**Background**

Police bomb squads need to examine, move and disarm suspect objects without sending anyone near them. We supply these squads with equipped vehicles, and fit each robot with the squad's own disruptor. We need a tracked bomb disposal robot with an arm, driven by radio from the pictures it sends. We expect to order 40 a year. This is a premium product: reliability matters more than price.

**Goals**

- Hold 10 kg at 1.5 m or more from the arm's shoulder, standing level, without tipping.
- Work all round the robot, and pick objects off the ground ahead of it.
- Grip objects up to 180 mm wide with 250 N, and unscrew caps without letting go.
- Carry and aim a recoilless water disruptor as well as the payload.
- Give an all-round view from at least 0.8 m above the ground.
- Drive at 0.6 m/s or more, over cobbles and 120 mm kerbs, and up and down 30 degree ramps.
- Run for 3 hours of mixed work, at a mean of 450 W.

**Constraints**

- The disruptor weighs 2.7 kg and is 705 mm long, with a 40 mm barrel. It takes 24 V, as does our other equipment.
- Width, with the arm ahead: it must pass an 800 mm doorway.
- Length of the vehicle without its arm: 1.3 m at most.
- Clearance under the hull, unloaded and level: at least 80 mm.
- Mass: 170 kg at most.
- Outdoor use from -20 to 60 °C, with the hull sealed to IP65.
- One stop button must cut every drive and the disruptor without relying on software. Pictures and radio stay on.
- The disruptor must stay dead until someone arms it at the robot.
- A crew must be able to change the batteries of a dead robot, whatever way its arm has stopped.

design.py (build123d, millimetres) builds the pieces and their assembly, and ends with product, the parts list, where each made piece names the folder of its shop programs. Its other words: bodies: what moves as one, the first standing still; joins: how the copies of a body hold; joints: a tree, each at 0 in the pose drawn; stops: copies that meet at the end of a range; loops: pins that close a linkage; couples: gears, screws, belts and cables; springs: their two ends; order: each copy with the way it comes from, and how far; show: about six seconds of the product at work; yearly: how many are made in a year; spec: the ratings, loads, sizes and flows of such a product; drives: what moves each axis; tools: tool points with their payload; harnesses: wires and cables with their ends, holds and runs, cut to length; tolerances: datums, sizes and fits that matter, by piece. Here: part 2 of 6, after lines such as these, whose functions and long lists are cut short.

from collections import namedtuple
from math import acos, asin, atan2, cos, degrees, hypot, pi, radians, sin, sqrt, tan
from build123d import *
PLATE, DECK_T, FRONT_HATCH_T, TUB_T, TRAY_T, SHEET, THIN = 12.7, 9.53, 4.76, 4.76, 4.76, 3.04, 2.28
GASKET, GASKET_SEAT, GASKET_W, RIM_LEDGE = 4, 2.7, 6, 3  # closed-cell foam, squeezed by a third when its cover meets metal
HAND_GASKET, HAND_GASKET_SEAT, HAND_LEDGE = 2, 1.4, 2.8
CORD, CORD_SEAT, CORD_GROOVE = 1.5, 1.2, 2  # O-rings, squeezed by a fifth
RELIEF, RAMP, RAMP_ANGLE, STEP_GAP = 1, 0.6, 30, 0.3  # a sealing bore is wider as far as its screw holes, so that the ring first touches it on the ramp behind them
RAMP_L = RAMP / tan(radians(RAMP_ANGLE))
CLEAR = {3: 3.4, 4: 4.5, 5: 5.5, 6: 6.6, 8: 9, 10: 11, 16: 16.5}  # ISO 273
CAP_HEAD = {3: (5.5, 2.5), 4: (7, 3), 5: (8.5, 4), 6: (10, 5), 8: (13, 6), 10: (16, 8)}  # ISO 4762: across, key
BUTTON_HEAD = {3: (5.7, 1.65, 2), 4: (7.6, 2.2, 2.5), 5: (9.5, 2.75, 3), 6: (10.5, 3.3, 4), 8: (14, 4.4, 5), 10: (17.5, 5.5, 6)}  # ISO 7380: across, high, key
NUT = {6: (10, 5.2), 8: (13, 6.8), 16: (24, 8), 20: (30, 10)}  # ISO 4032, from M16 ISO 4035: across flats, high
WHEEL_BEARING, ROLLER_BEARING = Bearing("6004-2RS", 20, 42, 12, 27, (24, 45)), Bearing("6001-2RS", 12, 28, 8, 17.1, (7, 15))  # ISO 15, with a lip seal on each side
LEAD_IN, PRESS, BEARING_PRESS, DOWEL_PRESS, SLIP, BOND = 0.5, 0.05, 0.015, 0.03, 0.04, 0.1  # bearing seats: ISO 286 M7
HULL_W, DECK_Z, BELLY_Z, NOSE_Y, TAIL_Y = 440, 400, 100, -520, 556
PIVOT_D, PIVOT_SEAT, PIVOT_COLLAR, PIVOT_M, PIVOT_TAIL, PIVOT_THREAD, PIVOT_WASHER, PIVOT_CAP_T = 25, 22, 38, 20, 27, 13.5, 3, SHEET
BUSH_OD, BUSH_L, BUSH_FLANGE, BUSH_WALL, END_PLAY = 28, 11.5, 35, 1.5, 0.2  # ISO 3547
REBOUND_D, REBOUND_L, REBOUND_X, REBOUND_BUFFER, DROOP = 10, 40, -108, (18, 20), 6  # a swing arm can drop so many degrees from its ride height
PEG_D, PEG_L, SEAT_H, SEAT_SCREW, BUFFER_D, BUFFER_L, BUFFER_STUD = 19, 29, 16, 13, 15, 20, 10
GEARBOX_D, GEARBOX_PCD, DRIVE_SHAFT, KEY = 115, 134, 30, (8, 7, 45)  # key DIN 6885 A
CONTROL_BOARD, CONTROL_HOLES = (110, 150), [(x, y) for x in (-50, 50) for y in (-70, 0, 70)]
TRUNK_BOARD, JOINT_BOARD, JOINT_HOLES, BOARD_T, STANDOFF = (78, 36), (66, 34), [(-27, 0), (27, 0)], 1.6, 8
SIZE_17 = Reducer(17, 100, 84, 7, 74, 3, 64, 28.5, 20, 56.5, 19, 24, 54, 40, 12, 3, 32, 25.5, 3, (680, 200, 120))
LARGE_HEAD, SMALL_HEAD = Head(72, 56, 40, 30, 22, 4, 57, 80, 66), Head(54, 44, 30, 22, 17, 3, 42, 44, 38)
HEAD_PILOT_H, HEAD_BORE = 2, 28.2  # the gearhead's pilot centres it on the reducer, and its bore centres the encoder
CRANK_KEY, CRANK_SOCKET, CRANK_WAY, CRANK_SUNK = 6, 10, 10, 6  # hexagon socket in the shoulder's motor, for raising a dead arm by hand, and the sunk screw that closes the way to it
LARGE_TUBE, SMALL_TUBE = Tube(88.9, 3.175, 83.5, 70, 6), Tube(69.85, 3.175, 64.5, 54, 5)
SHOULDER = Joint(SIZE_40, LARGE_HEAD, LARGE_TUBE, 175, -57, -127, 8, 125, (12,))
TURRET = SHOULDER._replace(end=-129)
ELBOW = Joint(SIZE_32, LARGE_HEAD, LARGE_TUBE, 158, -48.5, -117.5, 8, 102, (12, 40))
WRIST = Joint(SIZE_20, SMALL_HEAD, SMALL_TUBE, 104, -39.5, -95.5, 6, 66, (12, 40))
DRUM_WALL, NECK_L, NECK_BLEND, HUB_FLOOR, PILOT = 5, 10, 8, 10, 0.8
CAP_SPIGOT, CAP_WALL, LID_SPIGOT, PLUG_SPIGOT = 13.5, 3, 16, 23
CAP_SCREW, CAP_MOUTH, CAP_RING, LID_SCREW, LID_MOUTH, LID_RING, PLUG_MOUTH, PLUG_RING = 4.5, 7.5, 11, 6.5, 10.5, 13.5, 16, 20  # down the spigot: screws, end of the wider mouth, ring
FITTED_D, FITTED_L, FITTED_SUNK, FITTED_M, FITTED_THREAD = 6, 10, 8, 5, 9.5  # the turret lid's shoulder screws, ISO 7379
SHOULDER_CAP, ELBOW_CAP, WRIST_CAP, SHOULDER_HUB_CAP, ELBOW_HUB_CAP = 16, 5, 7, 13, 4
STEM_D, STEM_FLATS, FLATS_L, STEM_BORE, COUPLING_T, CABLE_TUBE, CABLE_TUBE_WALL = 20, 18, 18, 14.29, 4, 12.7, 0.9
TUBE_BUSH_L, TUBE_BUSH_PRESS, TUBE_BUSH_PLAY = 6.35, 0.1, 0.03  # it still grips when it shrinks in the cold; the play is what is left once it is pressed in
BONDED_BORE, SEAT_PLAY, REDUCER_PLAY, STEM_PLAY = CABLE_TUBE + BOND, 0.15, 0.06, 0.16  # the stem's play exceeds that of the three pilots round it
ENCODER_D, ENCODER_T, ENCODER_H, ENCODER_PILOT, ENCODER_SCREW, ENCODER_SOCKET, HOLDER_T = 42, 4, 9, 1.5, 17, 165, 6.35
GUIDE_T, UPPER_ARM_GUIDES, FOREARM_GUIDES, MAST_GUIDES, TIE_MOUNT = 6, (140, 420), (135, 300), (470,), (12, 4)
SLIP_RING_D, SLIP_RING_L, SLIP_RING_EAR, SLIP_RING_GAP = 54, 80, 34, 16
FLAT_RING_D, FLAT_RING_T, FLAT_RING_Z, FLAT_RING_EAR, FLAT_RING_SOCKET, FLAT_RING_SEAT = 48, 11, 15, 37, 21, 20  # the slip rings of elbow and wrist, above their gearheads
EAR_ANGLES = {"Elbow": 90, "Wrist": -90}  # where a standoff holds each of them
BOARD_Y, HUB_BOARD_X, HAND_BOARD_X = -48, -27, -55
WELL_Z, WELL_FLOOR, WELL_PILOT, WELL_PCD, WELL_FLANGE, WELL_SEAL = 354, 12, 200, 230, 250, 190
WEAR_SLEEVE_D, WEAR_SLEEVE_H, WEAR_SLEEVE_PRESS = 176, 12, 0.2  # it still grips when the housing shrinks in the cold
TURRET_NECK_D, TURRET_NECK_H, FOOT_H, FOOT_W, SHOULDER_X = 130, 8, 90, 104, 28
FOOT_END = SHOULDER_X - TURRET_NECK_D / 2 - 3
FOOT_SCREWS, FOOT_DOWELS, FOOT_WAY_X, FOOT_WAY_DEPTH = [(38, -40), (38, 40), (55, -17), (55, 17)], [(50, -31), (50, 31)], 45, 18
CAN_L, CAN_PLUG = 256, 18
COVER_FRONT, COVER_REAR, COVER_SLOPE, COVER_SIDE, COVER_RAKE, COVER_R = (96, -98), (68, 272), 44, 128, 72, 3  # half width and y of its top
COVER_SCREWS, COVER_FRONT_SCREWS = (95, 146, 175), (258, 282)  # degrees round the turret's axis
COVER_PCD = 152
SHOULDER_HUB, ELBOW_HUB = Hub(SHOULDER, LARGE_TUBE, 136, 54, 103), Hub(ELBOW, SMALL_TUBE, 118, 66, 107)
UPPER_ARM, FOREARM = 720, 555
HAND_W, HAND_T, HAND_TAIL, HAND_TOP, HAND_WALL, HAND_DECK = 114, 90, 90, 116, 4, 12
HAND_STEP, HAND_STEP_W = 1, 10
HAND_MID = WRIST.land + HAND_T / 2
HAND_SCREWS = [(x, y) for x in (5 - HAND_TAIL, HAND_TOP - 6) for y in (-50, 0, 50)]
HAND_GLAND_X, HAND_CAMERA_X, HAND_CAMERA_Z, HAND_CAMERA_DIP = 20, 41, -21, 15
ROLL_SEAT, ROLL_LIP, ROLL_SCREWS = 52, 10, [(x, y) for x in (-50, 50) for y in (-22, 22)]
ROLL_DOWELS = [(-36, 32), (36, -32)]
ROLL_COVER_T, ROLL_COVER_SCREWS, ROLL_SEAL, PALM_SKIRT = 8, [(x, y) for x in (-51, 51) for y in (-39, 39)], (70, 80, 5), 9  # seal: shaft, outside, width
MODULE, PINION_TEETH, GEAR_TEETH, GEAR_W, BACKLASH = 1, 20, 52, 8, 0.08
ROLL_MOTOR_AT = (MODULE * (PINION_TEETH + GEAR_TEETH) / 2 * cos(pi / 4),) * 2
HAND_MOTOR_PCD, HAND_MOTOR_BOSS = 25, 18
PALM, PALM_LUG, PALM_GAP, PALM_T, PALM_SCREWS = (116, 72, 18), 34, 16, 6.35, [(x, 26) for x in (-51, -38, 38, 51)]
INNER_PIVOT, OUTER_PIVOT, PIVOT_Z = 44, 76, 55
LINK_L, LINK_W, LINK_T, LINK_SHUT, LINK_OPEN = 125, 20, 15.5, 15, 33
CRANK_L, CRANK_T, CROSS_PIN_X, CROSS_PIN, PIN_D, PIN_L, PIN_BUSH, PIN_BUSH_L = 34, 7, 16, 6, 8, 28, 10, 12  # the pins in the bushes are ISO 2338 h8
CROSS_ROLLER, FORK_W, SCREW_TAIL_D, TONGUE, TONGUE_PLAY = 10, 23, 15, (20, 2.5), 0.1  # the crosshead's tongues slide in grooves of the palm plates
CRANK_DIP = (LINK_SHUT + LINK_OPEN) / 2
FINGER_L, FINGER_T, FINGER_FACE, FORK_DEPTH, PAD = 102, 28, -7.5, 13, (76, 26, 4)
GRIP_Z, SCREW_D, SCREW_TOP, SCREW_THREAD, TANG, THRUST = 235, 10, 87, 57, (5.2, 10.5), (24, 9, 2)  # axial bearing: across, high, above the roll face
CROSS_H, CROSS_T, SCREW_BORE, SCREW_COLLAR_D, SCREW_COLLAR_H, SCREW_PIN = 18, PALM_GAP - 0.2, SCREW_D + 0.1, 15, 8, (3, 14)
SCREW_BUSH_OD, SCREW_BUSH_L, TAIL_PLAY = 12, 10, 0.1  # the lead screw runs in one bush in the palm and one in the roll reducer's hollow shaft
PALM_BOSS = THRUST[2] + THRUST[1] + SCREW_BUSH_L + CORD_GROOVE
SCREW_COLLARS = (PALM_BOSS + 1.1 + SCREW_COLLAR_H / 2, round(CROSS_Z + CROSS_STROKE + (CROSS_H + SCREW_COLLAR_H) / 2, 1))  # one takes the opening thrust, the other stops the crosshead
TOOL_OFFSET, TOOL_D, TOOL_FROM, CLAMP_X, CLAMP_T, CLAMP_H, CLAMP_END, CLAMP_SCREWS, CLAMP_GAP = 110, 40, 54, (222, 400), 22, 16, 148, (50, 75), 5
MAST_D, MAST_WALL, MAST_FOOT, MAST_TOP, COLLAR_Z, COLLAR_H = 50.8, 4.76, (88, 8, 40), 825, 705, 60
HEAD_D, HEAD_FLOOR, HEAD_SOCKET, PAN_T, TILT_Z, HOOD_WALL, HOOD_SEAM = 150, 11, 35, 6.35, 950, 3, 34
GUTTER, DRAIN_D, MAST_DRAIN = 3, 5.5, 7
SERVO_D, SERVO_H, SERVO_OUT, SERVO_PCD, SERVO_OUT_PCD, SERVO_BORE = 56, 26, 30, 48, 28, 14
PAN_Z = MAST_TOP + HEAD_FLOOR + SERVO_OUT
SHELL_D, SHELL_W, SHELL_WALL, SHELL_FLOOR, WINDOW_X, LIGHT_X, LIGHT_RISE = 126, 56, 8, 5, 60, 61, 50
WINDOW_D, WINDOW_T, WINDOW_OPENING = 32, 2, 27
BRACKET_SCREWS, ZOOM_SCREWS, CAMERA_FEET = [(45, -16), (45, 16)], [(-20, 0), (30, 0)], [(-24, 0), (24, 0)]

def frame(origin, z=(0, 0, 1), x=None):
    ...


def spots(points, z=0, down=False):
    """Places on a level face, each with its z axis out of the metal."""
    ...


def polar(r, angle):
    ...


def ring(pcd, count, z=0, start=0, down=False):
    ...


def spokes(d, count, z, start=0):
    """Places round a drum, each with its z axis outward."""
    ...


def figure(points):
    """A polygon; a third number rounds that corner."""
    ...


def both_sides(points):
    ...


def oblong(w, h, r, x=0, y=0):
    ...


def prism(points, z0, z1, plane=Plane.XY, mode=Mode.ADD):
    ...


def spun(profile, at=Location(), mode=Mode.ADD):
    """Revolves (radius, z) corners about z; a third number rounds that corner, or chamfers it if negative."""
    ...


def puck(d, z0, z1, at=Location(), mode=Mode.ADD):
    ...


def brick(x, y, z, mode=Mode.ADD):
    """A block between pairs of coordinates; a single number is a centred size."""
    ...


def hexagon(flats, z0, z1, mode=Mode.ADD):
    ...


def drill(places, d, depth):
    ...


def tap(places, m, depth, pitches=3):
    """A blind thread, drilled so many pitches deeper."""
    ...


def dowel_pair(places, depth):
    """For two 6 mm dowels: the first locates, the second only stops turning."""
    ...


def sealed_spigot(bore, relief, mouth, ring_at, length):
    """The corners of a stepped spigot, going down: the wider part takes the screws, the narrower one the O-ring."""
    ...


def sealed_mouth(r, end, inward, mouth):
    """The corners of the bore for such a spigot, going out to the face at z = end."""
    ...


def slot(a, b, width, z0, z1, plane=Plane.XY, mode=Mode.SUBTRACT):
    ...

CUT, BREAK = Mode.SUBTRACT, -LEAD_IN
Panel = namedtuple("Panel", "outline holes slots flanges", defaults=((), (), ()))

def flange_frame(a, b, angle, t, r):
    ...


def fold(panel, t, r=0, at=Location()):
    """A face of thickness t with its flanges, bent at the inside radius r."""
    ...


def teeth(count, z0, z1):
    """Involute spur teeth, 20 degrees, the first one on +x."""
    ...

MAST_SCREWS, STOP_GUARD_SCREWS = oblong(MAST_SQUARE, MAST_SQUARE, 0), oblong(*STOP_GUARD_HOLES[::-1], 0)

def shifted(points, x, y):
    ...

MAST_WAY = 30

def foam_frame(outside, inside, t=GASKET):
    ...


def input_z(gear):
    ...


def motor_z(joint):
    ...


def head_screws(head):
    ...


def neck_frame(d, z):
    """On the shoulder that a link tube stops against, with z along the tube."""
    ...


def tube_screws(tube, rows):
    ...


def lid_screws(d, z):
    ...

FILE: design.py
def drum_with_neck(d, z0, z1, tube, z, rows):
    """A drum with a blended neck along +x, and the neck's spigot for a link tube."""
    neck, r = neck_frame(d, z), (tube.socket - SEAT_PLAY) / 2
    with BuildPart(mode=Mode.PRIVATE) as tee:
        puck(d, z0 - 20, z1 + 20, Rot(0, 0, 180))
        puck(tube.od, -d / 2 - NECK_L, 0, neck)
        fillet([e for e in tee.edges() if e.geom_type not in (GeomType.CIRCLE, GeomType.LINE)], NECK_BLEND)
        brick(2 * d, 2 * d, (z0, z1), Mode.INTERSECT)
        spun([(0, 0), (r, 0), (r, rows[-1] + 10, BREAK), (0, rows[-1] + 10)], neck)
        puck(tube.bore, sqrt((d / 2 - DRUM_WALL) ** 2 - (tube.bore / 2) ** 2) - 0.5 - d / 2 - NECK_L, rows[-1] + 10, neck, CUT)
        drill([neck * p for p in tube_screws(tube, rows)], tube.m, 14)
    add(tee.part)


def joint_housing(joint, foot=False, lid=False, gland=None, ear=None):
    """Reducer seat at one end, room for gearhead, encoder and board at the other."""
    gear, r, room, seat = joint.gear, joint.drum / 2, joint.drum / 2 - DRUM_WALL, (joint.gear.body + REDUCER_PLAY) / 2
    with BuildPart() as housing:
        drum_with_neck(joint.drum, joint.end, 0, joint.tube, motor_z(joint), joint.rows)
        if foot:
            prism(both_sides([polar(r - 0.01, 35), (FOOT_W / 2 + 4, FOOT_H, 6)]), FOOT_END, 0)
        mouth = sealed_mouth(room, joint.end, 1, LID_MOUTH if lid else CAP_MOUTH)
        spun([(0, 1), (r - 2, 1), (r - 2, 0), (seat, 0, BREAK), (seat, -gear.depth - 1), (joint.head.pilot / 2, -gear.depth - 1), (joint.head.pilot / 2, joint.floor),
              (room, joint.floor), *mouth, (r - 2, joint.end), (r - 2, joint.end - 1), (0, joint.end - 1)], Rot(0, 0, 180), CUT)
        tap(ring(gear.pcd, 12, 0, 15), gear.m, 2 * gear.m + 1)
        tap(spots(head_screws(joint.head), joint.floor, True), joint.head.m, 7)
        if joint.head is LARGE_HEAD:
            tap(spots(shifted(JOINT_HOLES, 0, BOARD_Y), joint.floor, True), 3, 7)
        if ear:
            tap(spots([polar(FLAT_RING_EAR, ear)], joint.floor, True), 3, 6)
        if lid:
            drill(lid_screws(joint.drum, joint.end + LID_SCREW), FITTED_D, 8)
        else:
            drill(spokes(joint.drum, 3, joint.end + CAP_SCREW, 60), CLEAR[4], 8)
        if foot:
            sole = lambda points: [frame((y, FOOT_H, SHOULDER_X - x), (0, 1, 0)) for x, y in points]
            tap(sole(FOOT_SCREWS), 8, 15)
            drill(sole(FOOT_DOWELS), 6 - DOWEL_PRESS, 10)
            slot((0, SHOULDER_X - FOOT_WAY_X + 3), (0, SHOULDER_X - FOOT_WAY_X - 10), 14, -FOOT_H, FOOT_WAY_DEPTH - FOOT_H, Plane.XZ)
            drill(spots([(0, room - 5)], joint.floor, True), 9.9, 28)
        if gland:
            drill([gland * Pos(0, 0, 3)], 20, 3)
            drill([gland], 12, 8)
    return housing.part


WRIST_GLAND = spokes(WRIST.drum - 2.4, 1, motor_z(WRIST) - 8, 125)[0]
ELBOW_GLAND = spokes(ELBOW_HUB.d - 2.4, 1, ELBOW_HUB.neck - 32, -90)[0]


def make_turret_housing():
    return joint_housing(TURRET, lid=True)


def make_shoulder_housing():
    return joint_housing(SHOULDER, foot=True)


def make_elbow_housing():
    return joint_housing(ELBOW, ear=EAR_ANGLES["Elbow"])


def make_wrist_housing():
    return joint_housing(WRIST, gland=WRIST_GLAND, ear=EAR_ANGLES["Wrist"])


def output_seat(gear, floor):
    """The face that a reducer's output is screwed to, on z = 0: pilot, relief for the input shaft, screw holes."""
    puck(gear.out_d + SLIP, -PILOT, 0, mode=CUT)
    puck(gear.shaft + 4, 0, 2, mode=CUT)
    drill(ring(gear.out_pcd, gear.out_n, floor), CLEAR[gear.out_m], floor)


def link_hub(hub, board=False, gland=None):
    """Joins a reducer's output to the next link tube."""
    room = hub.d / 2 - DRUM_WALL
    with BuildPart() as part:
        drum_with_neck(hub.d, hub.joint.land, hub.end, hub.tube, hub.neck, ELBOW.rows)
        spun([(0, -PILOT), (hub.joint.land_d / 2, -PILOT, BREAK), (hub.joint.land_d / 2, hub.joint.land), (0, hub.joint.land)])
        spun([(0, HUB_FLOOR), (room, HUB_FLOOR), *sealed_mouth(room, hub.end, -1, CAP_MOUTH), (room + 2, hub.end), (room + 2, hub.end + 1), (0, hub.end + 1)], Rot(0, 0, 180), CUT)
        spun([(hub.joint.gear.out_pcd / 2 + 7, HUB_FLOOR), (room + 1, HUB_FLOOR), (room + 1, HUB_FLOOR + 6), (hub.joint.gear.out_pcd / 2 + 7, HUB_FLOOR + 6)])
        output_seat(hub.joint.gear, HUB_FLOOR)
        puck(BONDED_BORE, 0, HUB_FLOOR, mode=CUT)
        drill(spokes(hub.d, 3, hub.end - CAP_SCREW, 60), CLEAR[4], 8)
        if board:
            drill(spots([(HUB_BOARD_X, x) for x, _ in JOINT_HOLES], HUB_FLOOR), 3, HUB_FLOOR)
        if gland:
            drill([gland * Pos(0, 0, 3)], 20, 3)
            drill([gland], 12, 8)
    return part.part


def make_shoulder_hub():
    return link_hub(SHOULDER_HUB)


def make_elbow_hub():
    return link_hub(ELBOW_HUB, board=True, gland=ELBOW_GLAND)


def end_cap(d, height, edge):
    """Closes a drum; it stands on z = 0, with its spigot below."""
    r = d / 2 - DRUM_WALL
    inside = [(r - 5, height - CAP_WALL)] if edge < 6 else [(r - 5, height - CAP_WALL - 3), (r - 8, height - CAP_WALL)]
    with BuildPart() as cap:
        spun([(0, height), (d / 2, height, edge), (d / 2, 0), *sealed_spigot(2 * r, RELIEF, CAP_MOUTH, CAP_RING, CAP_SPIGOT), (r - 5, -CAP_SPIGOT, -1), *inside, (0, height - CAP_WALL)])
        drill(spokes(d, 3, -CAP_SCREW, 60), 4, 12)
    return cap.part


def make_shoulder_cap():
    return end_cap(SHOULDER.drum, SHOULDER_CAP, 14)


def make_elbow_cap():
    return end_cap(ELBOW.drum, ELBOW_CAP, 3)


def make_wrist_cap():
    return end_cap(WRIST.drum, WRIST_CAP, 6)


def make_shoulder_hub_cap():
    return end_cap(SHOULDER_HUB.d, SHOULDER_HUB_CAP, 12)


def make_elbow_hub_cap():
    return end_cap(ELBOW_HUB.d, ELBOW_HUB_CAP, 3)


def collar_screws(joint, d):
    gear = joint.gear
    return spokes(d, 3, (gear.flange + gear.m + gear.out) / 2, 30)


def seal_collar(joint):
    """Covers the reducer's screws and holds the lip seal; three set screws hold it on the reducer's body."""
    gear = joint.gear
    low = gear.flange if gear.od == joint.drum else 0
    skirt = gear.pcd / 2 + gear.m if low else gear.od / 2 + 0.5
    roof, top = gear.flange + gear.m + 1, gear.out + joint.land - 1
    with BuildPart() as collar:
        spun([(skirt, low), (joint.drum / 2, low), (joint.drum / 2, gear.out), (gear.body / 2 + 5, top), ((gear.body + BOND) / 2, top, BREAK), ((gear.body + BOND) / 2, roof, BREAK), (skirt, roof)])
        drill(collar_screws(joint, joint.drum), 4, (joint.drum - gear.body) / 2 + 1)
    return collar.part


def make_shoulder_collar():
    return seal_collar(SHOULDER)


def make_elbow_collar():
    return seal_collar(ELBOW)


def make_wrist_collar():
    return seal_collar(WRIST)


def stem_end(joint):
    return joint.floor - joint.head.height + 2


def coupling(joint):
    """Screwed to the reducer's input; two flats on its stem take the gearhead's torque."""
    gear, top, end = joint.gear, input_z(joint.gear), stem_end(joint)
    with BuildPart() as shaft:
        spun([(STEM_BORE / 2, top + 3), ((gear.bore - SLIP) / 2, top + 3, BREAK), ((gear.bore - SLIP) / 2, top), (gear.in_d / 2, top), (gear.in_d / 2, top - COUPLING_T),
              ((STEM_D - STEM_PLAY) / 2, top - COUPLING_T), ((STEM_D - STEM_PLAY) / 2, end, BREAK), (STEM_BORE / 2, end)])
        drill(ring(gear.in_pcd, 6, top, 15), CLEAR[gear.in_m], COUPLING_T)
        for s in (-1, 1):
            brick(STEM_D, (s * (STEM_FLATS - STEM_PLAY) / 2, s * STEM_D), (end, end + FLATS_L), CUT)
    return shaft.part


def make_shoulder_coupling():
    return coupling(SHOULDER)


def make_elbow_coupling():
    return coupling(ELBOW)


def make_wrist_coupling():
    return coupling(WRIST)


def pipe(od, wall, z0, z1, holes=(), d=0):
    with BuildPart() as tube:
        puck(od, z0, z1)
        puck(od - 2 * wall, z0, z1, mode=CUT)
        if holes:
            drill(holes, d, wall + 2)
    return tube.part


def cable_tube_ends(joint):
    return joint.floor - joint.head.height - (ENCODER_H if joint is SHOULDER else FLAT_RING_SEAT - 0.5), joint.gear.out + HUB_FLOOR


TURRET_TUBE_ENDS = (TURRET.floor - TURRET.head.height - HOLDER_T, TURRET.gear.out + WELL_FLOOR + SLIP_RING_GAP + SLIP_RING_L + 6)


def make_turret_cable_tube():
    return pipe(CABLE_TUBE, CABLE_TUBE_WALL, *TURRET_TUBE_ENDS)


def make_shoulder_cable_tube():
    return pipe(CABLE_TUBE, CABLE_TUBE_WALL, *cable_tube_ends(SHOULDER))


def make_elbow_cable_tube():
    return pipe(CABLE_TUBE, CABLE_TUBE_WALL, *cable_tube_ends(ELBOW))


def make_wrist_cable_tube():
    return pipe(CABLE_TUBE, CABLE_TUBE_WALL, *cable_tube_ends(WRIST))


ENCODER_SCREWS = [(0, -ENCODER_SCREW), (0, ENCODER_SCREW)]


def make_tube_holder():
    with BuildPart() as holder:
        slot(*ENCODER_SCREWS, 24, 0, HOLDER_T, mode=Mode.ADD)
        puck(BONDED_BORE, 0, HOLDER_T, mode=CUT)
        drill(spots(ENCODER_SCREWS, HOLDER_T), CLEAR[3], HOLDER_T)
    return holder.part


def link_length(span, hub, joint):
    return span - hub.d / 2 - joint.drum / 2 - 2 * NECK_L


def socket_depth(rows):
    return rows[-1] + 12


def link_tube(tube, length, rows):
    with BuildPart() as link:
        add(pipe(tube.od, tube.wall, 0, length, tube_screws(tube, [*rows, *(length - z for z in rows)]), CLEAR[tube.m]))
        drill(spots([(0, 0)], length) + spots([(0, 0)], 0, True), tube.socket, socket_depth(rows))
    return link.part


def make_upper_arm():
    return link_tube(LARGE_TUBE, link_length(UPPER_ARM, SHOULDER_HUB, ELBOW), ELBOW.rows)


def make_forearm():
    return link_tube(SMALL_TUBE, link_length(FOREARM, ELBOW_HUB, WRIST), WRIST.rows)


def make_motor_can():
    r, step = LARGE_TUBE.socket / 2, CAN_L - PLUG_MOUTH
    with BuildPart() as can:
        add(link_tube(LARGE_TUBE, CAN_L, SHOULDER.rows))
        spun([(0, step - RAMP_L), (r, step - RAMP_L), (r + RAMP, step), (r + RAMP, CAN_L), (0, CAN_L)], mode=CUT)
    return can.part


def cable_guide(bore, bundle):
    """A slit rubber disc that holds a bundle in the middle of a tube."""
    with BuildPart() as guide:
        puck(bore + 0.6, -GUIDE_T / 2, GUIDE_T / 2)
        puck(bundle, -GUIDE_T, GUIDE_T, mode=CUT)
        brick((0, bore), 0.8, GUIDE_T, CUT)
    return guide.part


def make_upper_arm_cable_guide():
    return cable_guide(LARGE_TUBE.od - 2 * LARGE_TUBE.wall, 5.2)


def make_forearm_cable_guide():
    return cable_guide(SMALL_TUBE.od - 2 * SMALL_TUBE.wall, 8.6)


def make_mast_cable_guide():
    return cable_guide(MAST_D - 2 * MAST_WALL, 4.7)


def make_pan_cable_guide():
    return cable_guide(SERVO_BORE, 3.9)


def make_tilt_cable_guide():
    return cable_guide(SERVO_BORE, 3.1)


def make_can_plug():
    """Both cans take it. The screw in its middle closes the crank's way to the shoulder's motor."""
    r = (LARGE_TUBE.socket - SEAT_PLAY) / 2
    with BuildPart() as plug:
        spun([(0, CAN_PLUG), (LARGE_TUBE.od / 2, CAN_PLUG, 16), (LARGE_TUBE.od / 2, 0), *sealed_spigot(LARGE_TUBE.socket, RAMP, PLUG_MOUTH, PLUG_RING, PLUG_SPIGOT),
              (r - 7, -PLUG_SPIGOT), (r - 7, CAN_PLUG - 10), (r - 13, CAN_PLUG - 4), (15, CAN_PLUG - 4), (15, 0), (0, 0)])
        drill(spots([(0, 0)], CAN_PLUG), CRANK_WAY, CAN_PLUG)
        drill(spots([(0, 0)], CAN_PLUG), 21, CRANK_SUNK)
        drill(tube_screws(LARGE_TUBE, [-SHOULDER.rows[0]]), LARGE_TUBE.m, 14)
    return plug.part


SLIP_RING_SCREWS = [(-SLIP_RING_EAR, 0), (SLIP_RING_EAR, 0)]


def make_turret_well():
    """Hangs under the deck; the turret's reducer stands on its floor, at z = 0."""
    gear, top, r = TURRET.gear, DECK_Z - WELL_Z, TURRET.drum / 2 + 2.5
    with BuildPart() as well:
        spun([(STEM_BORE / 2, ENCODER_PILOT + 0.5 - WELL_FLOOR), (HEAD_BORE / 2, ENCODER_PILOT + 0.5 - WELL_FLOOR), (HEAD_BORE / 2, -WELL_FLOOR),
              (r + 5, -WELL_FLOOR, -3), (r + 5, top - DECK_T - 12), (WELL_FLANGE / 2, top - DECK_T - 12, BREAK), (WELL_FLANGE / 2, top - DECK_T),
              (WELL_PILOT / 2 - 0.05, top - DECK_T), (WELL_PILOT / 2 - 0.05, top, BREAK), (WELL_SEAL / 2, top, BREAK), (WELL_SEAL / 2, top - 8), (r, top - 8), (r, PILOT),
              ((gear.out_d + SLIP) / 2, PILOT), ((gear.out_d + SLIP) / 2, 0), (gear.shaft / 2 + 2, 0), (gear.shaft / 2 + 2, -2), (STEM_BORE / 2, -2)])
        drill(ring(gear.out_pcd, gear.out_n), CLEAR[gear.out_m], WELL_FLOOR)
        drill(ring(WELL_PCD, 12, top - DECK_T, 15), 8, 12)
        drill(spots(ENCODER_SCREWS + SLIP_RING_SCREWS), 3, WELL_FLOOR)
    return well.part


LID_T, LID_BORE = 9, TURRET.drum - 2 * DRUM_WALL


def make_turret_lid():
    """Closes the turret, flush at z = 0; its neck carries the shoulder. Twelve shoulder screws take the arm's moment, in holes that are reamed through housing and lid together."""
    rim = LID_BORE / 2 - 18
    with BuildPart() as lid:
        spun([(0, TURRET_NECK_H), (TURRET_NECK_D / 2, TURRET_NECK_H, BREAK), (TURRET_NECK_D / 2, 0), *sealed_spigot(LID_BORE, RELIEF, LID_MOUTH, LID_RING, LID_SPIGOT),
              (rim, -LID_SPIGOT), (rim, -LID_T), (32, -LID_T), (24, 0), (0, 0)])
        drill(lid_screws(TURRET.drum, -LID_SCREW), FITTED_D, FITTED_SUNK)
        tap(lid_screws(TURRET.drum - 2 * FITTED_SUNK, -LID_SCREW), FITTED_M, FITTED_THREAD + 1.5)
        drill(spots(FOOT_SCREWS, TURRET_NECK_H), CLEAR[8], TURRET_NECK_H + LID_T)
        dowel_pair(spots(FOOT_DOWELS, TURRET_NECK_H), TURRET_NECK_H + LID_T)
        drill(spots([(FOOT_WAY_X, 0)], TURRET_NECK_H), 14, TURRET_NECK_H + LID_T)
        tap(spots([polar(COVER_PCD / 2, a) for a in COVER_SCREWS + COVER_FRONT_SCREWS]), 4, 9)
    return lid.part


def cover_front_frame():
    return flange_frame((-1, COVER_FRONT[1]), (1, COVER_FRONT[1]), -COVER_RAKE, THIN, COVER_R)


def cover_side_frame():
    return flange_frame(COVER_FRONT, COVER_REAR, -COVER_SLOPE, THIN, COVER_R)


def cover_corner(down):
    """Where the cover's side, so far down its slope, ends just short of the front panel."""
    side, front = Plane(cover_side_frame()), Plane(cover_front_frame())
    return (front.origin - 0.5 * front.z_dir - side.from_local_coords((0, down, THIN))).dot(front.z_dir) / side.x_dir.dot(front.z_dir)


def turret_cover_panel():
    half = hypot(COVER_FRONT[0] - COVER_REAR[0], COVER_FRONT[1] - COVER_REAR[1]) / 2
    gusset = COVER_SIDE - 12
    sides = []
    for s in (1, -1):
        wing = Panel([(-gusset / 2, 0), (gusset / 2, 0), (gusset / 2, 3), (14, gusset / 2 - 12), (-14, gusset / 2 - 12), (-gusset / 2, 3)])
        rear = [(-s * half, COVER_SIDE - 7), (-s * half, 5)][::s]
        sides.append(Panel([(-s * half, 0), (s * half, 0), (s * cover_corner(6), 6), (s * cover_corner(COVER_SIDE), COVER_SIDE, 2), (-s * half, COVER_SIDE)], flanges=[(*rear, -90, wing)]))
    a, b, c, d = both_sides([COVER_FRONT, COVER_REAR])
    return Panel([a, b, c, d], [(*polar(COVER_PCD / 2, angle), CLEAR[4]) for angle in COVER_SCREWS], [((0, 0), (0, -200), TURRET_NECK_D + 4)],
                 [(a, b, -COVER_SLOPE, sides[0]), (c, d, -COVER_SLOPE, sides[1])])


def make_turret_cover():
    with BuildPart() as cover:
        fold(turret_cover_panel(), THIN, COVER_R)
    return cover.part


def turret_front_panel():
    w, y = TURRET_NECK_D / 2 + 1, COVER_FRONT[1]
    top, foot = (Plane(cover_front_frame()).to_local_coords(Plane(cover_side_frame()).from_local_coords((cover_corner(d), d, THIN))) for d in (6, COVER_SIDE))
    face = Panel(both_sides([(abs(top.X) - top.Y, 0), (abs(foot.X) + 1.5, foot.Y + 1.5, 1)]))
    return Panel([(-w, y), (w, y), (w, -30, 1), (-w, -30, 1)], [(0, 0, TURRET_NECK_D + 4), *((*polar(COVER_PCD / 2, a), CLEAR[4]) for a in COVER_FRONT_SCREWS)],
                 flanges=[((-w, y), (w, y), -COVER_RAKE, face)])


def make_turret_front():
    with BuildPart() as front:
        fold(turret_front_panel(), THIN, COVER_R)
    return front.part


# ---------------------------------------------------------------- hand: z = 0 on the wrist reducer's output, x toward the gripper
ROLL_FRAME = frame((HAND_TOP + ROLL_SEAT, 0, HAND_MID), (1, 0, 0), (0, 1, 0))
HAND_RIM = WRIST.land + HAND_T - SHEET
HAND_OUTLINE = [(-HAND_TAIL, -HAND_W / 2, 4), (HAND_TOP, -HAND_W / 2), (HAND_TOP, HAND_W / 2), (-HAND_TAIL, HAND_W / 2, 4)]
ROLL_OUTLINE = both_sides([(HAND_W / 2, HAND_T / 2), (HAND_W / 2, HAND_STEP_W - HAND_T / 2), (HAND_W / 2 - HAND_STEP, HAND_STEP_W - HAND_T / 2 - 3, 12), (HAND_W / 2 - HAND_STEP, -HAND_T / 2)])
HAND_GLAND = frame((HAND_GLAND_X, HAND_W / 2, HAND_MID), (0, 1, 0))
HAND_CAMERA = frame((HAND_CAMERA_X, HAND_T / 2, HAND_CAMERA_Z), (0, 1, 0), (0, 0, 1))  # on a corner, so that it sees past the links with the jaws level or upright


def hand_motor_screws(at, z):
    return [Pos(at) * p for p in ring(HAND_MOTOR_PCD, 4, z, 45)]


def hand_room(grown=0):
    return oblong(HAND_TAIL + HAND_TOP - HAND_DECK - 10 + 2 * grown, HAND_W - 2 * (HAND_WALL - grown), 10 + grown, (HAND_TOP - HAND_DECK - HAND_TAIL + 10) / 2)


def make_hand_gasket():
    return foam_frame(hand_room(HAND_LEDGE), hand_room(), HAND_GASKET)


def make_hand_body():
    with BuildPart() as hand:
        prism(HAND_OUTLINE, WRIST.land, HAND_RIM)
        spun([(0, -PILOT), (WRIST.land_d / 2, -PILOT, BREAK), (WRIST.land_d / 2, WRIST.land), (0, WRIST.land)])
        for s in (-1, 1):
            brick(3 * HAND_TOP, (s * (HAND_W / 2 - HAND_STEP), s * HAND_W), (0, WRIST.land + HAND_STEP_W), CUT)
        prism(hand_room(), HUB_FLOOR + 1, HAND_RIM, mode=CUT)
        prism(hand_room(HAND_LEDGE), HAND_RIM - HAND_GASKET_SEAT, HAND_RIM, mode=CUT)
        drill([ROLL_FRAME * p for p in spots(ROLL_DOWELS, -ROLL_SEAT)], 6 - DOWEL_PRESS, 8)
        output_seat(WRIST.gear, HUB_FLOOR + 1)
        puck(BONDED_BORE, 0, HUB_FLOOR + 1, mode=CUT)
        drill(spots([(HAND_BOARD_X, x) for x, _ in JOINT_HOLES], HUB_FLOOR + 1), 3, 5)
        tap(spots(HAND_SCREWS, HAND_RIM), 3, 6)
        tap([ROLL_FRAME * p for p in spots(ROLL_SCREWS, -ROLL_SEAT)], 4, 8)
        for at in ((0, 0), ROLL_MOTOR_AT):
            drill([ROLL_FRAME * Pos(*at, -ROLL_SEAT)], HAND_MOTOR_BOSS, HAND_DECK)
            drill([ROLL_FRAME * p for p in hand_motor_screws(at, -ROLL_SEAT)], CLEAR[3], HAND_DECK)
        drill([HAND_GLAND], 12, HAND_WALL)
    return hand.part


def make_hand_cover():
    with BuildPart() as cover:
        prism(HAND_OUTLINE, 0, SHEET)
        drill(spots(HAND_SCREWS, SHEET), CLEAR[3], SHEET)
    return cover.part


def make_roll_housing():
    gear = SIZE_17
    with BuildPart() as housing:
        prism(ROLL_OUTLINE, -ROLL_SEAT, ROLL_LIP)
        spun([(0, ROLL_LIP), (gear.od / 2 + 0.25, ROLL_LIP), (gear.od / 2 + 0.25, 0), (gear.body / 2, 0, BREAK), (gear.body / 2, -ROLL_SEAT), (0, -ROLL_SEAT)], mode=CUT)
        puck(33, -ROLL_SEAT, input_z(gear) + 3, Pos(ROLL_MOTOR_AT), CUT)
        tap(ring(gear.pcd, 12, 0, 15), gear.m, 7)
        dowel_pair(spots(ROLL_DOWELS, -ROLL_SEAT, True), 9)
        drill(spots(ROLL_SCREWS, ROLL_LIP), CLEAR[4], ROLL_LIP + ROLL_SEAT)
        drill(spots(ROLL_SCREWS, ROLL_LIP), 8.5, ROLL_LIP + ROLL_SEAT - 28.5)
        tap([HAND_CAMERA * p for p in spots(CAMERA_FEET)], 4, 6.5)
        tap(spots(ROLL_COVER_SCREWS, ROLL_LIP), 3, 7)
    return housing.part


def make_roll_cover():
    """Closes the reducer's recess; its lip seal runs on the palm's skirt."""
    with BuildPart() as cover:
        prism(ROLL_OUTLINE, 0, ROLL_COVER_T)
        spun([(0, 0), (ROLL_SEAL[0] / 2 + 1, 0), (ROLL_SEAL[0] / 2 + 1, ROLL_COVER_T - ROLL_SEAL[2]), (ROLL_SEAL[1] / 2, ROLL_COVER_T - ROLL_SEAL[2]), (ROLL_SEAL[1] / 2, ROLL_COVER_T, BREAK),
              (ROLL_SEAL[1] / 2 + 2, ROLL_COVER_T), (0, ROLL_COVER_T + 1)], mode=CUT)
        drill(spots(ROLL_COVER_SCREWS, ROLL_COVER_T), CLEAR[3], ROLL_COVER_T)
    return cover.part


def make_roll_gear():
    with BuildPart() as gear:
        teeth(GEAR_TEETH, -GEAR_W, 0)
        spun([(0, 0), ((SIZE_17.bore - SLIP) / 2, 0), ((SIZE_17.bore - SLIP) / 2, 3, BREAK), (0, 3)])
        puck(SCREW_TAIL_D + 1, -GEAR_W, 3, mode=CUT)
        drill(ring(SIZE_17.in_pcd, 6, 0, 15), CLEAR[3], GEAR_W)
    return gear.part


PINION_SCREW = spokes(16, 1, -GEAR_W - 4)[0]


def make_roll_pinion():
    with BuildPart() as pinion:
        teeth(PINION_TEETH, -GEAR_W, 0)
        puck(16, -GEAR_W - 8, -GEAR_W)
        puck(6, -GEAR_W - 8, 0, mode=CUT)
        drill([PINION_SCREW], 3, 7)
    return pinion.part


# ---------------------------------------------------------------- gripper
SCREW_TAIL = -SIZE_17.out - ROLL_SEAT + 8


def make_lead_screw():
    """Its tail reaches through the roll reducer, and its slot takes the tang of the gripper motor."""
    r, tail, collar = SCREW_D / 2, (SCREW_TAIL_D - TAIL_PLAY) / 2, THRUST[2]
    with BuildPart() as screw:
        spun([(0, SCREW_TAIL), (tail, SCREW_TAIL, BREAK), (tail, collar - 3), (9, collar - 3), (9, collar), (r, collar), (r, SCREW_TOP, -1), (0, SCREW_TOP)])
        brick(2 * SCREW_TAIL_D, TANG[0], (SCREW_TAIL, SCREW_TAIL + TANG[1]), CUT)
        drill([frame((0, r, z), (0, 1, 0)) for z in SCREW_COLLARS], SCREW_PIN[0] - DOWEL_PRESS, SCREW_D)
    return screw.part


def make_screw_collar():
    with BuildPart() as collar:
        spun([(SCREW_BORE / 2, -SCREW_COLLAR_H / 2), (SCREW_COLLAR_D / 2, -SCREW_COLLAR_H / 2), (SCREW_COLLAR_D / 2, SCREW_COLLAR_H / 2), (SCREW_BORE / 2, SCREW_COLLAR_H / 2)])
        drill(spokes(SCREW_COLLAR_D, 1, 0, 90), SCREW_PIN[0], SCREW_COLLAR_D)
    return collar.part


def make_palm():
    gear = SIZE_17
    with BuildPart() as palm:
        prism(both_sides([(20, -PALM[1] / 2, 20), (PALM[0] / 2, -15, 4), (PALM[0] / 2, 15, 4), (20, PALM[1] / 2, 20)]), 0, PALM[2])
        spun([(0, 0), (ROLL_SEAL[0] / 2, 0), (ROLL_SEAL[0] / 2, -PALM_SKIRT, BREAK), (gear.body / 2 + 0.5, -PALM_SKIRT), (gear.body / 2 + 0.5, -PILOT), (0, -PILOT)])
        for s in (-1, 1):
            brick((s * 31, s * PALM[0] / 2), PALM_GAP, (PALM[2], PALM_LUG))
        prism(oblong(24, PALM_GAP, 7), PALM[2], PALM_BOSS)
        output_seat(gear, PALM[2])
        drill(ring(gear.out_pcd, gear.out_n, PALM[2]), 6.5, PALM[2] - 12)
        puck(THRUST[0] + 0.1, 0, THRUST[1] + THRUST[2], mode=CUT)
        puck(SCREW_BUSH_OD, 0, PALM_BOSS, mode=CUT)
        puck(SCREW_D + 2 * CORD_SEAT, PALM_BOSS - CORD_GROOVE, PALM_BOSS, mode=CUT)
        drill([frame((x, PALM_GAP / 2, z), (0, 1, 0)) for x, z in PALM_SCREWS], 5.1, PALM_GAP)
    return palm.part

def palm_plate(screw_hole, inside):
    with BuildPart() as plate:
        prism(both_sides([(58, PALM[2] + 0.5, 4), (96, PIVOT_Z - 2, 6), (86, PIVOT_Z + 13, 10), (22, PIVOT_Z + 17, 10)]), -PALM_T / 2, PALM_T / 2)
        slot((0, 34), (0, 54), 13, -PALM_T / 2, PALM_T / 2)
        brick(TONGUE[0], (0, SCREW_TOP), (inside * (PALM_T / 2 - TONGUE[1]), inside * PALM_T), CUT)
        drill(spots([(s * x, PIVOT_Z) for s in (-1, 1) for x in (INNER_PIVOT, OUTER_PIVOT)], PALM_T / 2), PIN_D - DOWEL_PRESS, PALM_T)
        drill(spots(PALM_SCREWS, PALM_T / 2), screw_hole, PALM_T)
    return plate.part


def make_palm_plate():
    return palm_plate(5.1, -1)


def make_tapped_palm_plate():
    return palm_plate(5, 1)


def make_crosshead():
    with BuildPart() as nut:
        prism(oblong(2 * CROSS_PIN_X + 14, CROSS_T, 1), -CROSS_H / 2, CROSS_H / 2)
        brick(TONGUE[0] - TONGUE_PLAY, PALM_GAP + 2 * TONGUE[1] - 0.6, CROSS_H)
        for s in (-1, 1):
            prism(oblong(30, CRANK_T + 0.5, 2.5, s * 22), -CROSS_H, CROSS_H, mode=CUT)
        puck(SCREW_D, -CROSS_H, CROSS_H, mode=CUT)
        drill([frame((s * CROSS_PIN_X, PALM_GAP / 2, 0), (0, 1, 0)) for s in (-1, 1)], CROSS_PIN - DOWEL_PRESS, PALM_GAP)
    return nut.part


def make_fork_roller():
    return pipe(CROSS_ROLLER, (CROSS_ROLLER - CROSS_PIN - 0.1) / 2, -CRANK_T / 2, CRANK_T / 2)


def make_outer_link():
    with BuildPart() as link:
        slot((0, 0), (0, LINK_L), LINK_W, -LINK_T / 2, LINK_T / 2, mode=Mode.ADD)
        drill(spots([(0, 0), (0, LINK_L)], LINK_T / 2), PIN_BUSH, LINK_T)
    return link.part


def make_crank_link():
    """The inner link, with the fork that the crosshead's roller rocks."""
    crank = Plane.XY.rotated((0, 0, 180 + CRANK_DIP - LINK_SHUT))
    with BuildPart() as link:
        slot((0, 0), (0, LINK_L), LINK_W, -LINK_T / 2, LINK_T / 2, mode=Mode.ADD)
        prism([(0, -9.5), (22, -FORK_W / 2, 10), (CRANK_L, -FORK_W / 2, 4), (CRANK_L, FORK_W / 2, 4), (22, FORK_W / 2, 10), (0, 9.5)], -CRANK_T / 2, CRANK_T / 2, crank)
        fillet(link.edges().filter_by(Axis.Z).sort_by_distance((-LINK_W / 2, 8, 0))[0], 4)
        slot((INNER_PIVOT - CROSS_PIN_X - 0.5, 0), (CRANK_L + 5, 0), CROSS_ROLLER + 0.1, -CRANK_T, CRANK_T, crank)
        drill(spots([(0, 0), (0, LINK_L)], LINK_T / 2), PIN_BUSH, LINK_T)
    return link.part


def make_finger():
    span = OUTER_PIVOT - INNER_PIVOT
    with BuildPart() as finger:
        prism([(-10, -10, 9), (span + 11, -10, 9), (span + 11, 12, 14), (14, 52, 30), (4, FINGER_L, 3), (FINGER_FACE, FINGER_L), (FINGER_FACE, 22, 10), (-10, 12, 10)], -FINGER_T / 2, FINGER_T / 2)
        brick((-20, 60), (-12, FORK_DEPTH), PALM_GAP, CUT)
        drill(spots([(0, 0), (span, 0)], FINGER_T / 2), PIN_D - DOWEL_PRESS, FINGER_T)
    return finger.part


def make_finger_pad():
    with BuildPart() as pad:
        prism(oblong(*PAD[:2], 2), 0, PAD[2])
    return pad.part


def make_tool_clamp():
    """Two collars with one slit between them, which two screws draw shut. The pad at its end carries the camera."""
    with BuildPart() as clamp:
        with BuildSketch(Plane.XY.offset(-CLAMP_T / 2)) as outline:
            add(figure([(0, -CLAMP_H), (CLAMP_END, -CLAMP_H, 2), (CLAMP_END, CLAMP_H, 2), (0, CLAMP_H)]))
            Circle(SMALL_TUBE.od / 2 + 6)
            with Locations((TOOL_OFFSET, 0)):
                Circle(TOOL_D / 2 + 5)
            fillet([v for v in outline.vertices() if abs(abs(v.Y) - CLAMP_H) < 0.01 and v.X < CLAMP_END - 5], 6)
            Circle(SMALL_TUBE.od / 2 + 0.1, mode=CUT)
            with Locations((TOOL_OFFSET, 0)):
                Circle(TOOL_D / 2 + 0.1, mode=CUT)
        extrude(amount=CLAMP_T)
        slot((0, 0), (TOOL_OFFSET + TOOL_D / 2 + 9, 0), CLAMP_GAP, -CLAMP_T, CLAMP_T)
        drill([frame((x, CLAMP_H, 0), (0, 1, 0)) for x in CLAMP_SCREWS], CLEAR[6], CLAMP_H)
        drill([frame((x, -CLAMP_H, 0), (0, -1, 0)) for x in CLAMP_SCREWS], 6, CLAMP_H)
        tap([frame((CLAMP_END, s * CLAMP_H / 2, 0), (1, 0, 0)) for s in (-1, 1)], 4, 7)
    return clamp.part


# ================================================================ mast and camera head
MAST_BORE, MAST_Z = MAST_D + 0.3, DECK_Z + MAST_FOOT[1]
MAST_PINS = [MAST_Z + 18, COLLAR_Z + COLLAR_H / 2, MAST_TOP - HEAD_SOCKET + 8]  # heights of the pairs of screws in the tube
SOCKET_D = 62
GUTTER_SECTION = [(SERVO_D / 2, HEAD_FLOOR), (SERVO_D / 2, HEAD_FLOOR - GUTTER), (HEAD_D / 2 - 5, HEAD_FLOOR - GUTTER), (HEAD_D / 2 - 5, HEAD_FLOOR)]
REAR_CAMERA = frame((38, 0, COLLAR_H / 2), (1, 0, 0), (0, 0, -1))


def make_mast_foot():
    """A gland in its floor closes the hull; what gets into the tube runs out of the drain above it."""
    side, t, top = MAST_FOOT
    with BuildPart() as foot:
        prism(oblong(side, side, 9), 0, t)
        spun([(0, t), (SOCKET_D / 2, t), (SOCKET_D / 2, top, BREAK), (0, top)])
        puck(MAST_BORE, t, top, mode=CUT)
        drill(spots([(0, 0)], t), 12, t)
        drill(spokes(SOCKET_D, 1, t + MAST_DRAIN), DRAIN_D, 8)
        drill(spots(MAST_SCREWS, t), CLEAR[6], t)
        drill(spokes(SOCKET_D, 2, MAST_PINS[0] - DECK_Z, 90), CLEAR[4], 8)
    return foot.part


def make_mast_tube():
    with BuildPart() as tube:
        add(pipe(MAST_D, MAST_WALL, 0, MAST_TOP - MAST_Z, [p for z in MAST_PINS for p in spokes(MAST_D, 2, z - MAST_Z, 90)], 4))
        drill(spokes(MAST_D, 1, MAST_DRAIN), DRAIN_D, 8)
    return tube.part


def make_mast_collar():
    with BuildPart() as collar:
        prism([(-SOCKET_D / 2, -SOCKET_D / 2, 26), (38, -SOCKET_D / 2, 12), (38, SOCKET_D / 2, 12), (-SOCKET_D / 2, SOCKET_D / 2, 26)], 0, COLLAR_H)
        puck(MAST_BORE, 0, COLLAR_H, mode=CUT)
        drill(spokes(SOCKET_D, 2, COLLAR_H / 2, 90), CLEAR[4], 8)
        tap([REAR_CAMERA * p for p in spots(CAMERA_FEET)], 4, 7)
    return collar.part


def make_head_base():
    """The pan servo closes its bore, on a gasket in a land that stands above the drained gutter."""
    top, r, bore, seat = PAN_Z - MAST_TOP - 1, HEAD_D / 2, MAST_WAY / 2, HEAD_FLOOR - GASKET_SEAT
    with BuildPart() as base:
        spun([(MAST_BORE / 2, -HEAD_SOCKET, BREAK), (SOCKET_D / 2, -HEAD_SOCKET, BREAK), (SOCKET_D / 2, -20), (42, 5), (r, 5, 4), (r, top, BREAK), (r - 3, top), (r - 3, HEAD_FLOOR),
              (bore + GASKET_W, HEAD_FLOOR), (bore + GASKET_W, seat), (bore, seat), (bore, 0), (MAST_BORE / 2, 0)])
        spun(GUTTER_SECTION, mode=CUT)
        tap(ring(SERVO_PCD, 4, HEAD_FLOOR, 45), 3, 6)
        drill(spokes(SOCKET_D, 2, MAST_PINS[2] - MAST_TOP, 90), CLEAR[4], 8)
        drill(ring(HEAD_D - 40, 4, HEAD_FLOOR), DRAIN_D, HEAD_FLOOR)  # drains
    return base.part


PAN_D = HEAD_D - 2 * HOOD_WALL - 0.6
TILT_FRAME = frame((SHELL_W / 2 + SERVO_OUT, 0, TILT_Z - PAN_Z), (-1, 0, 0), (0, -1, 0))  # the tilt servo's seat, from the pan plate's underside


def make_pan_plate():
    with BuildPart() as plate:
        puck(PAN_D, 0, PAN_T)
        puck(SERVO_BORE, 0, PAN_T, mode=CUT)
        drill(ring(SERVO_OUT_PCD, 4, PAN_T, 45), CLEAR[3], PAN_T)
        drill(spots(BRACKET_SCREWS, PAN_T), 4, PAN_T)
        drill(ring(HEAD_D - 30, 4, PAN_T, 45), 9, PAN_T)  # drains
        tap(spokes(PAN_D, 3, PAN_T / 2, 90), 3, 6)
    return plate.part


def make_tilt_bracket():
    x, top = TILT_FRAME.position.X, TILT_FRAME.position.Z + SERVO_D / 2 - 3
    with BuildPart() as bracket:
        prism([(-25, PAN_T), (25, PAN_T), (25, top, 10), (-25, top, 10)], x, x + 5, Plane.YZ)
        brick((38, x), 50, (PAN_T, PAN_T + 6))
        drill([TILT_FRAME * p for p in ring(SERVO_PCD, 4, 0, 45)], 3, 5)
        slot((0, 23), (0, TILT_FRAME.position.Z), 16, x, x + 5, Plane.YZ)
        drill(spots(BRACKET_SCREWS, PAN_T + 6), CLEAR[4], 6)
    return bracket.part


def make_head_hood():
    r, mid = HEAD_D / 2, TILT_Z - PAN_Z
    with BuildPart() as hood:
        for radius, mode in ((r, Mode.ADD), (r - HOOD_WALL, CUT)):
            with BuildSketch(Plane.XZ):
                with BuildLine():
                    Polyline((0, mid + radius), (0, 0), (radius, 0), (radius, mid))
                    CenterArc((0, mid), radius, 0, 90)
                make_face()
            revolve(axis=Axis.Z, mode=mode)
        spun([(r + 1, HOOD_SEAM - 3), (r - 1, HOOD_SEAM), (r + 1, HOOD_SEAM + 3)], mode=CUT)
        prism(oblong(SHELL_W + 5, 2 * HEAD_D, 4, 0, HEAD_D + 16), -22, r, Plane.XZ, CUT)
        drill(spokes(HEAD_D, 3, PAN_T / 2, 90), CLEAR[3], 5)
    return hood.part


WINDOW = frame((WINDOW_X, 0, SHELL_W / 2 + 2), (1, 0, 0), (0, 0, 1))
HEAD_LIGHT = Rot(0, 0, LIGHT_RISE) * frame((LIGHT_X, 0, SHELL_W / 2 - 1), (1, 0, 0), (0, 0, 1))
SHELL_SCREWS = [polar((SHELL_D - SHELL_WALL) / 2, a) for a in (90, 200, 310)]


def make_camera_shell():
    top = SHELL_W - SHEET
    with BuildPart() as shell:
        spun([(SERVO_BORE / 2, 0), (SHELL_D / 2, 0, BREAK), (SHELL_D / 2, top), (SHELL_D / 2 - SHELL_WALL, top), (SHELL_D / 2 - SHELL_WALL, SHELL_FLOOR), (SERVO_BORE / 2, SHELL_FLOOR)], Rot(0, 0, 180))
        for flat in (WINDOW, HEAD_LIGHT):
            prism(oblong(2 * SHELL_W, 60, 0), 0, 5, Plane(flat), CUT)
        drill([WINDOW], WINDOW_D, WINDOW_T)
        drill([WINDOW], WINDOW_OPENING, 12)
        drill([HEAD_LIGHT], 7, 12)
        drill(ring(SERVO_OUT_PCD, 4, SHELL_FLOOR, 45), CLEAR[3], SHELL_FLOOR)
        tap(spots(SHELL_SCREWS, top), 3, 6)
    return shell.part


def make_camera_lid():
    with BuildPart() as lid:
        puck(SHELL_D, 0, SHEET)
        for flat in (WINDOW, HEAD_LIGHT):
            prism(oblong(4 * SHELL_W, 60, 0), 0, 5, Plane(flat), CUT)
        drill(spots(SHELL_SCREWS + ZOOM_SCREWS, SHEET), CLEAR[3], SHEET)
    return lid.part


# ================================================================ circuit boards
def circuit_board(size, holes):
    with BuildPart() as board:
        prism(oblong(*size, 3), 0, BOARD_T)
        drill(spots(holes, BOARD_T), 3.2, BOARD_T)
    return board.part


def make_control_board():
    return circuit_board(CONTROL_BOARD, CONTROL_HOLES)


def make_trunk_board():
    return circuit_board(TRUNK_BOARD, JOINT_HOLES)


def make_joint_board():
    return circuit_board(JOINT_BOARD, JOINT_HOLES)


# ================================================================ standard parts
def shank(m, length):
    return [(m / 2, 0), (m / 2, -length, -0.1 * m), (0, -length)]


def make_cap_screw(m, length):
    d, key = CAP_HEAD[m]
    with BuildPart() as screw:
        spun([(0, m), (d / 2, m, -0.08 * m), (d / 2, 0), *shank(m, length)])
        hexagon(key, 0.45 * m, m, CUT)
    return screw.part


def make_button_screw(m, length):
    d, high, key = BUTTON_HEAD[m]
    with BuildPart() as screw:
        spun([(0, high), (0.24 * d, high), (0.44 * d, 0.45 * high), (d / 2, 0.15 * high), (d / 2, 0), *shank(m, length)])
        hexagon(key, 0.3 * high, high, CUT)
    return screw.part


def make_hexagon_bolt(m, length):
    with BuildPart() as bolt:
        spun([(0, 0), *shank(m, length)])
        hexagon(NUT[m][0], 0, 0.66 * m)
    return bolt.part


def make_nut(m):
    with BuildPart() as nut:
        hexagon(NUT[m][0], 0, NUT[m][1])
        puck(m, 0, NUT[m][1], mode=CUT)
    return nut.part


def make_set_screw(m, length):
    with BuildPart() as screw:
        spun([(0, 0), *shank(m, length)])
        hexagon(m / 2, -0.4 * length, 0, CUT)
    return screw.part


def make_shoulder_screw():
    """The end of its shoulder lies on z = 0."""
    r, neck = FITTED_D / 2, 1.93
    with BuildPart() as screw:
        spun([(0, FITTED_L + 4.5), (5, FITTED_L + 4.5, -0.4), (5, FITTED_L), (r - 0.18, FITTED_L), (r - 0.18, FITTED_SUNK), (r, FITTED_SUNK), (r, 0, -0.18), (neck, 0), (neck, -2.4),
              (FITTED_M / 2, -2.4), (FITTED_M / 2, -FITTED_THREAD, BREAK), (0, -FITTED_THREAD)])
        hexagon(3, FITTED_L + 2.1, FITTED_L + 4.5, CUT)
    return screw.part


def make_dowel(d, length):
    with BuildPart() as pin:
        spun([(0, 0), (d / 2, 0, BREAK), (d / 2, length, BREAK), (0, length)])
    return pin.part


def standoff(length):
    with BuildPart() as post:
        hexagon(5.5, 0, length)
        puck(3, -5, 0)
        puck(3, length - 6, length, mode=CUT)
    return post.part


def make_board_standoff():
    return standoff(STANDOFF)


def make_slip_ring_standoff():
    return standoff(SLIP_RING_GAP)


def make_elbow_standoff():
    return standoff(ELBOW.head.height + FLAT_RING_Z)


def make_wrist_standoff():
    return standoff(WRIST.head.height + FLAT_RING_Z)


def make_wheel_bearing_inner():
    return pipe(WHEEL_BEARING.race, (WHEEL_BEARING.race - WHEEL_BEARING.bore) / 2, 0, WHEEL_BEARING.width)


def make_wheel_bearing_outer():
    return pipe(WHEEL_BEARING.od, (WHEEL_BEARING.od - WHEEL_BEARING.race) / 2 - 0.1, 0, WHEEL_BEARING.width)


def make_roller_bearing_inner():
    return pipe(ROLLER_BEARING.race, (ROLLER_BEARING.race - ROLLER_BEARING.bore) / 2, 0, ROLLER_BEARING.width)


def make_roller_bearing_outer():
    return pipe(ROLLER_BEARING.od, (ROLLER_BEARING.od - ROLLER_BEARING.race) / 2 - 0.1, 0, ROLLER_BEARING.width)


def make_large_washer():
    return pipe(24, 7.8, 0, 2)  # ISO 7093, M8


def make_pivot_washer():
    return pipe(37, 8, 0, PIVOT_WASHER)  # ISO 7089, M20


def make_bump_stop():
    with BuildPart() as buffer:
        spun([(0, BUFFER_L), (BUFFER_D / 2, BUFFER_L, 1), (BUFFER_D / 2, 0), *shank(6, BUFFER_STUD)])
    return buffer.part


def make_rebound_buffer():
    return pipe(REBOUND_BUFFER[0], (REBOUND_BUFFER[0] - REBOUND_D) / 2, 0, REBOUND_BUFFER[1])


def make_o_ring(bore):
    with BuildPart() as seal:
        Torus((bore + CORD) / 2, CORD / 2)
    return seal.part


def make_tube_grommet():
    with BuildPart() as grommet:
        spun([(4, -5), (5.6, -5, BREAK), (5.6, 0), (CABLE_TUBE / 2, 0), (CABLE_TUBE / 2, 1.5), (4, 1.5, 1.4)])
    return grommet.part


def wrapped_bush(bore, od, length, lead):
    """ISO 3547. It is sold oversize, and takes its size from the housing."""
    with BuildPart() as bush:
        Cylinder(od / 2, length, align=(Align.CENTER, Align.CENTER, Align.MIN))
        chamfer(bush.edges().filter_by(GeomType.CIRCLE), lead, lead * tan(radians(20)), reference=bush.faces().filter_by(GeomType.CYLINDER)[0])
        Cylinder(bore / 2, 3 * length, mode=CUT)
        chamfer(bush.edges().filter_by(GeomType.CIRCLE).filter_by(lambda e: abs(e.radius - bore / 2) < 0.01), (od - bore) / 10)
        with Locations((0, -od / 2, 0)):
            Box(0.1 + 0.008 * od, od, 3 * length, mode=CUT)
    return bush.part


def make_pivot_bush():
    """Its flange lies on z = 0 and takes the side thrust."""
    foot = BUSH_WALL - BUSH_L
    with BuildPart() as bush:
        spun([(PIVOT_D / 2, foot), (BUSH_OD / 2, foot, -0.3), (BUSH_OD / 2, 0), (BUSH_FLANGE / 2, 0), (BUSH_FLANGE / 2, BUSH_WALL), (PIVOT_D / 2, BUSH_WALL, 1.3)])
        brick(0.3, (-BUSH_FLANGE, 0), 3 * BUSH_L, CUT)
    return bush.part


def make_link_bush():
    return wrapped_bush(PIN_D, PIN_BUSH, PIN_BUSH_L, 0.6)


def make_screw_bush():
    return wrapped_bush(SCREW_D, SCREW_BUSH_OD, SCREW_BUSH_L, 0.6)


def make_tail_bush():
    return pipe(SIZE_17.bore + BEARING_PRESS, (SIZE_17.bore + BEARING_PRESS - SCREW_TAIL_D) / 2, 0, SCREW_BUSH_L)


def make_thrust_bearing_shaft_ring():
    return pipe(THRUST[0] - 0.4, (THRUST[0] - 0.4 - SCREW_D) / 2, 0, THRUST[1] - 3)


def make_thrust_bearing_housing_ring():
    return pipe(THRUST[0], (THRUST[0] - SCREW_D - 1) / 2, THRUST[1] - 3, THRUST[1])


def make_thrust_washer():
    return pipe(SCREW_COLLAR_D, (SCREW_COLLAR_D - SCREW_D - 0.2) / 2, 0, 1)


def make_tube_bush():
    return pipe(STEM_BORE + TUBE_BUSH_PRESS, (STEM_BORE - CABLE_TUBE - TUBE_BUSH_PLAY) / 2, 0, TUBE_BUSH_L)


def make_wear_sleeve():
    return pipe(WEAR_SLEEVE_D, (WEAR_SLEEVE_D - TURRET.drum + WEAR_SLEEVE_PRESS) / 2, 0, WEAR_SLEEVE_H)


def make_shaft_key():
    with BuildPart() as key:
        slot((0, KEY[0] / 2), (0, KEY[2] - KEY[0] / 2), KEY[0], 0, KEY[1], Plane.YZ, Mode.ADD)
    return key.part


def lip_seal(shaft, od, width):
    with BuildPart() as seal:
        spun([(od / 2 + 0.2, 0), (od / 2 + 0.2, width), (shaft / 2 + 0.6, width), (shaft / 2 - 0.3, 1.2), (shaft / 2 + 1.2, 0.6), (shaft / 2 + 1.8, width - 1.2), (od / 2 - 1.4, width - 1.2), (od / 2 - 1.4, 0)])
    return seal.part


def make_turret_seal():
    return lip_seal(WEAR_SLEEVE_D, WELL_SEAL, 8)


def make_shoulder_seal():
    return lip_seal(SHOULDER.land_d, SHOULDER.gear.body, SHOULDER.land - 2)


def make_elbow_seal():
    return lip_seal(ELBOW.land_d, ELBOW.gear.body, ELBOW.land - 2)


def make_wrist_seal():
    return lip_seal(WRIST.land_d, WRIST.gear.body, WRIST.land - 2)


def make_roll_seal():
    return lip_seal(*ROLL_SEAL)


def make_cable_gland():
    with BuildPart() as gland:
        spun([(0, -8), (6, -8), (6, 5.5), (8.4, 5.5), (8.4, 19, 3), (0, 19)])
        hexagon(15, 0, 3.5)
        puck(5.4, -8, 19, mode=CUT)
    return gland.part


def make_tie_mount():
    with BuildPart() as mount:
        prism(oblong(TIE_MOUNT[0], TIE_MOUNT[0], 2), 0, TIE_MOUNT[1])
        brick(4, TIE_MOUNT[0], (1, TIE_MOUNT[1] - 1.2), CUT)
    return mount.part
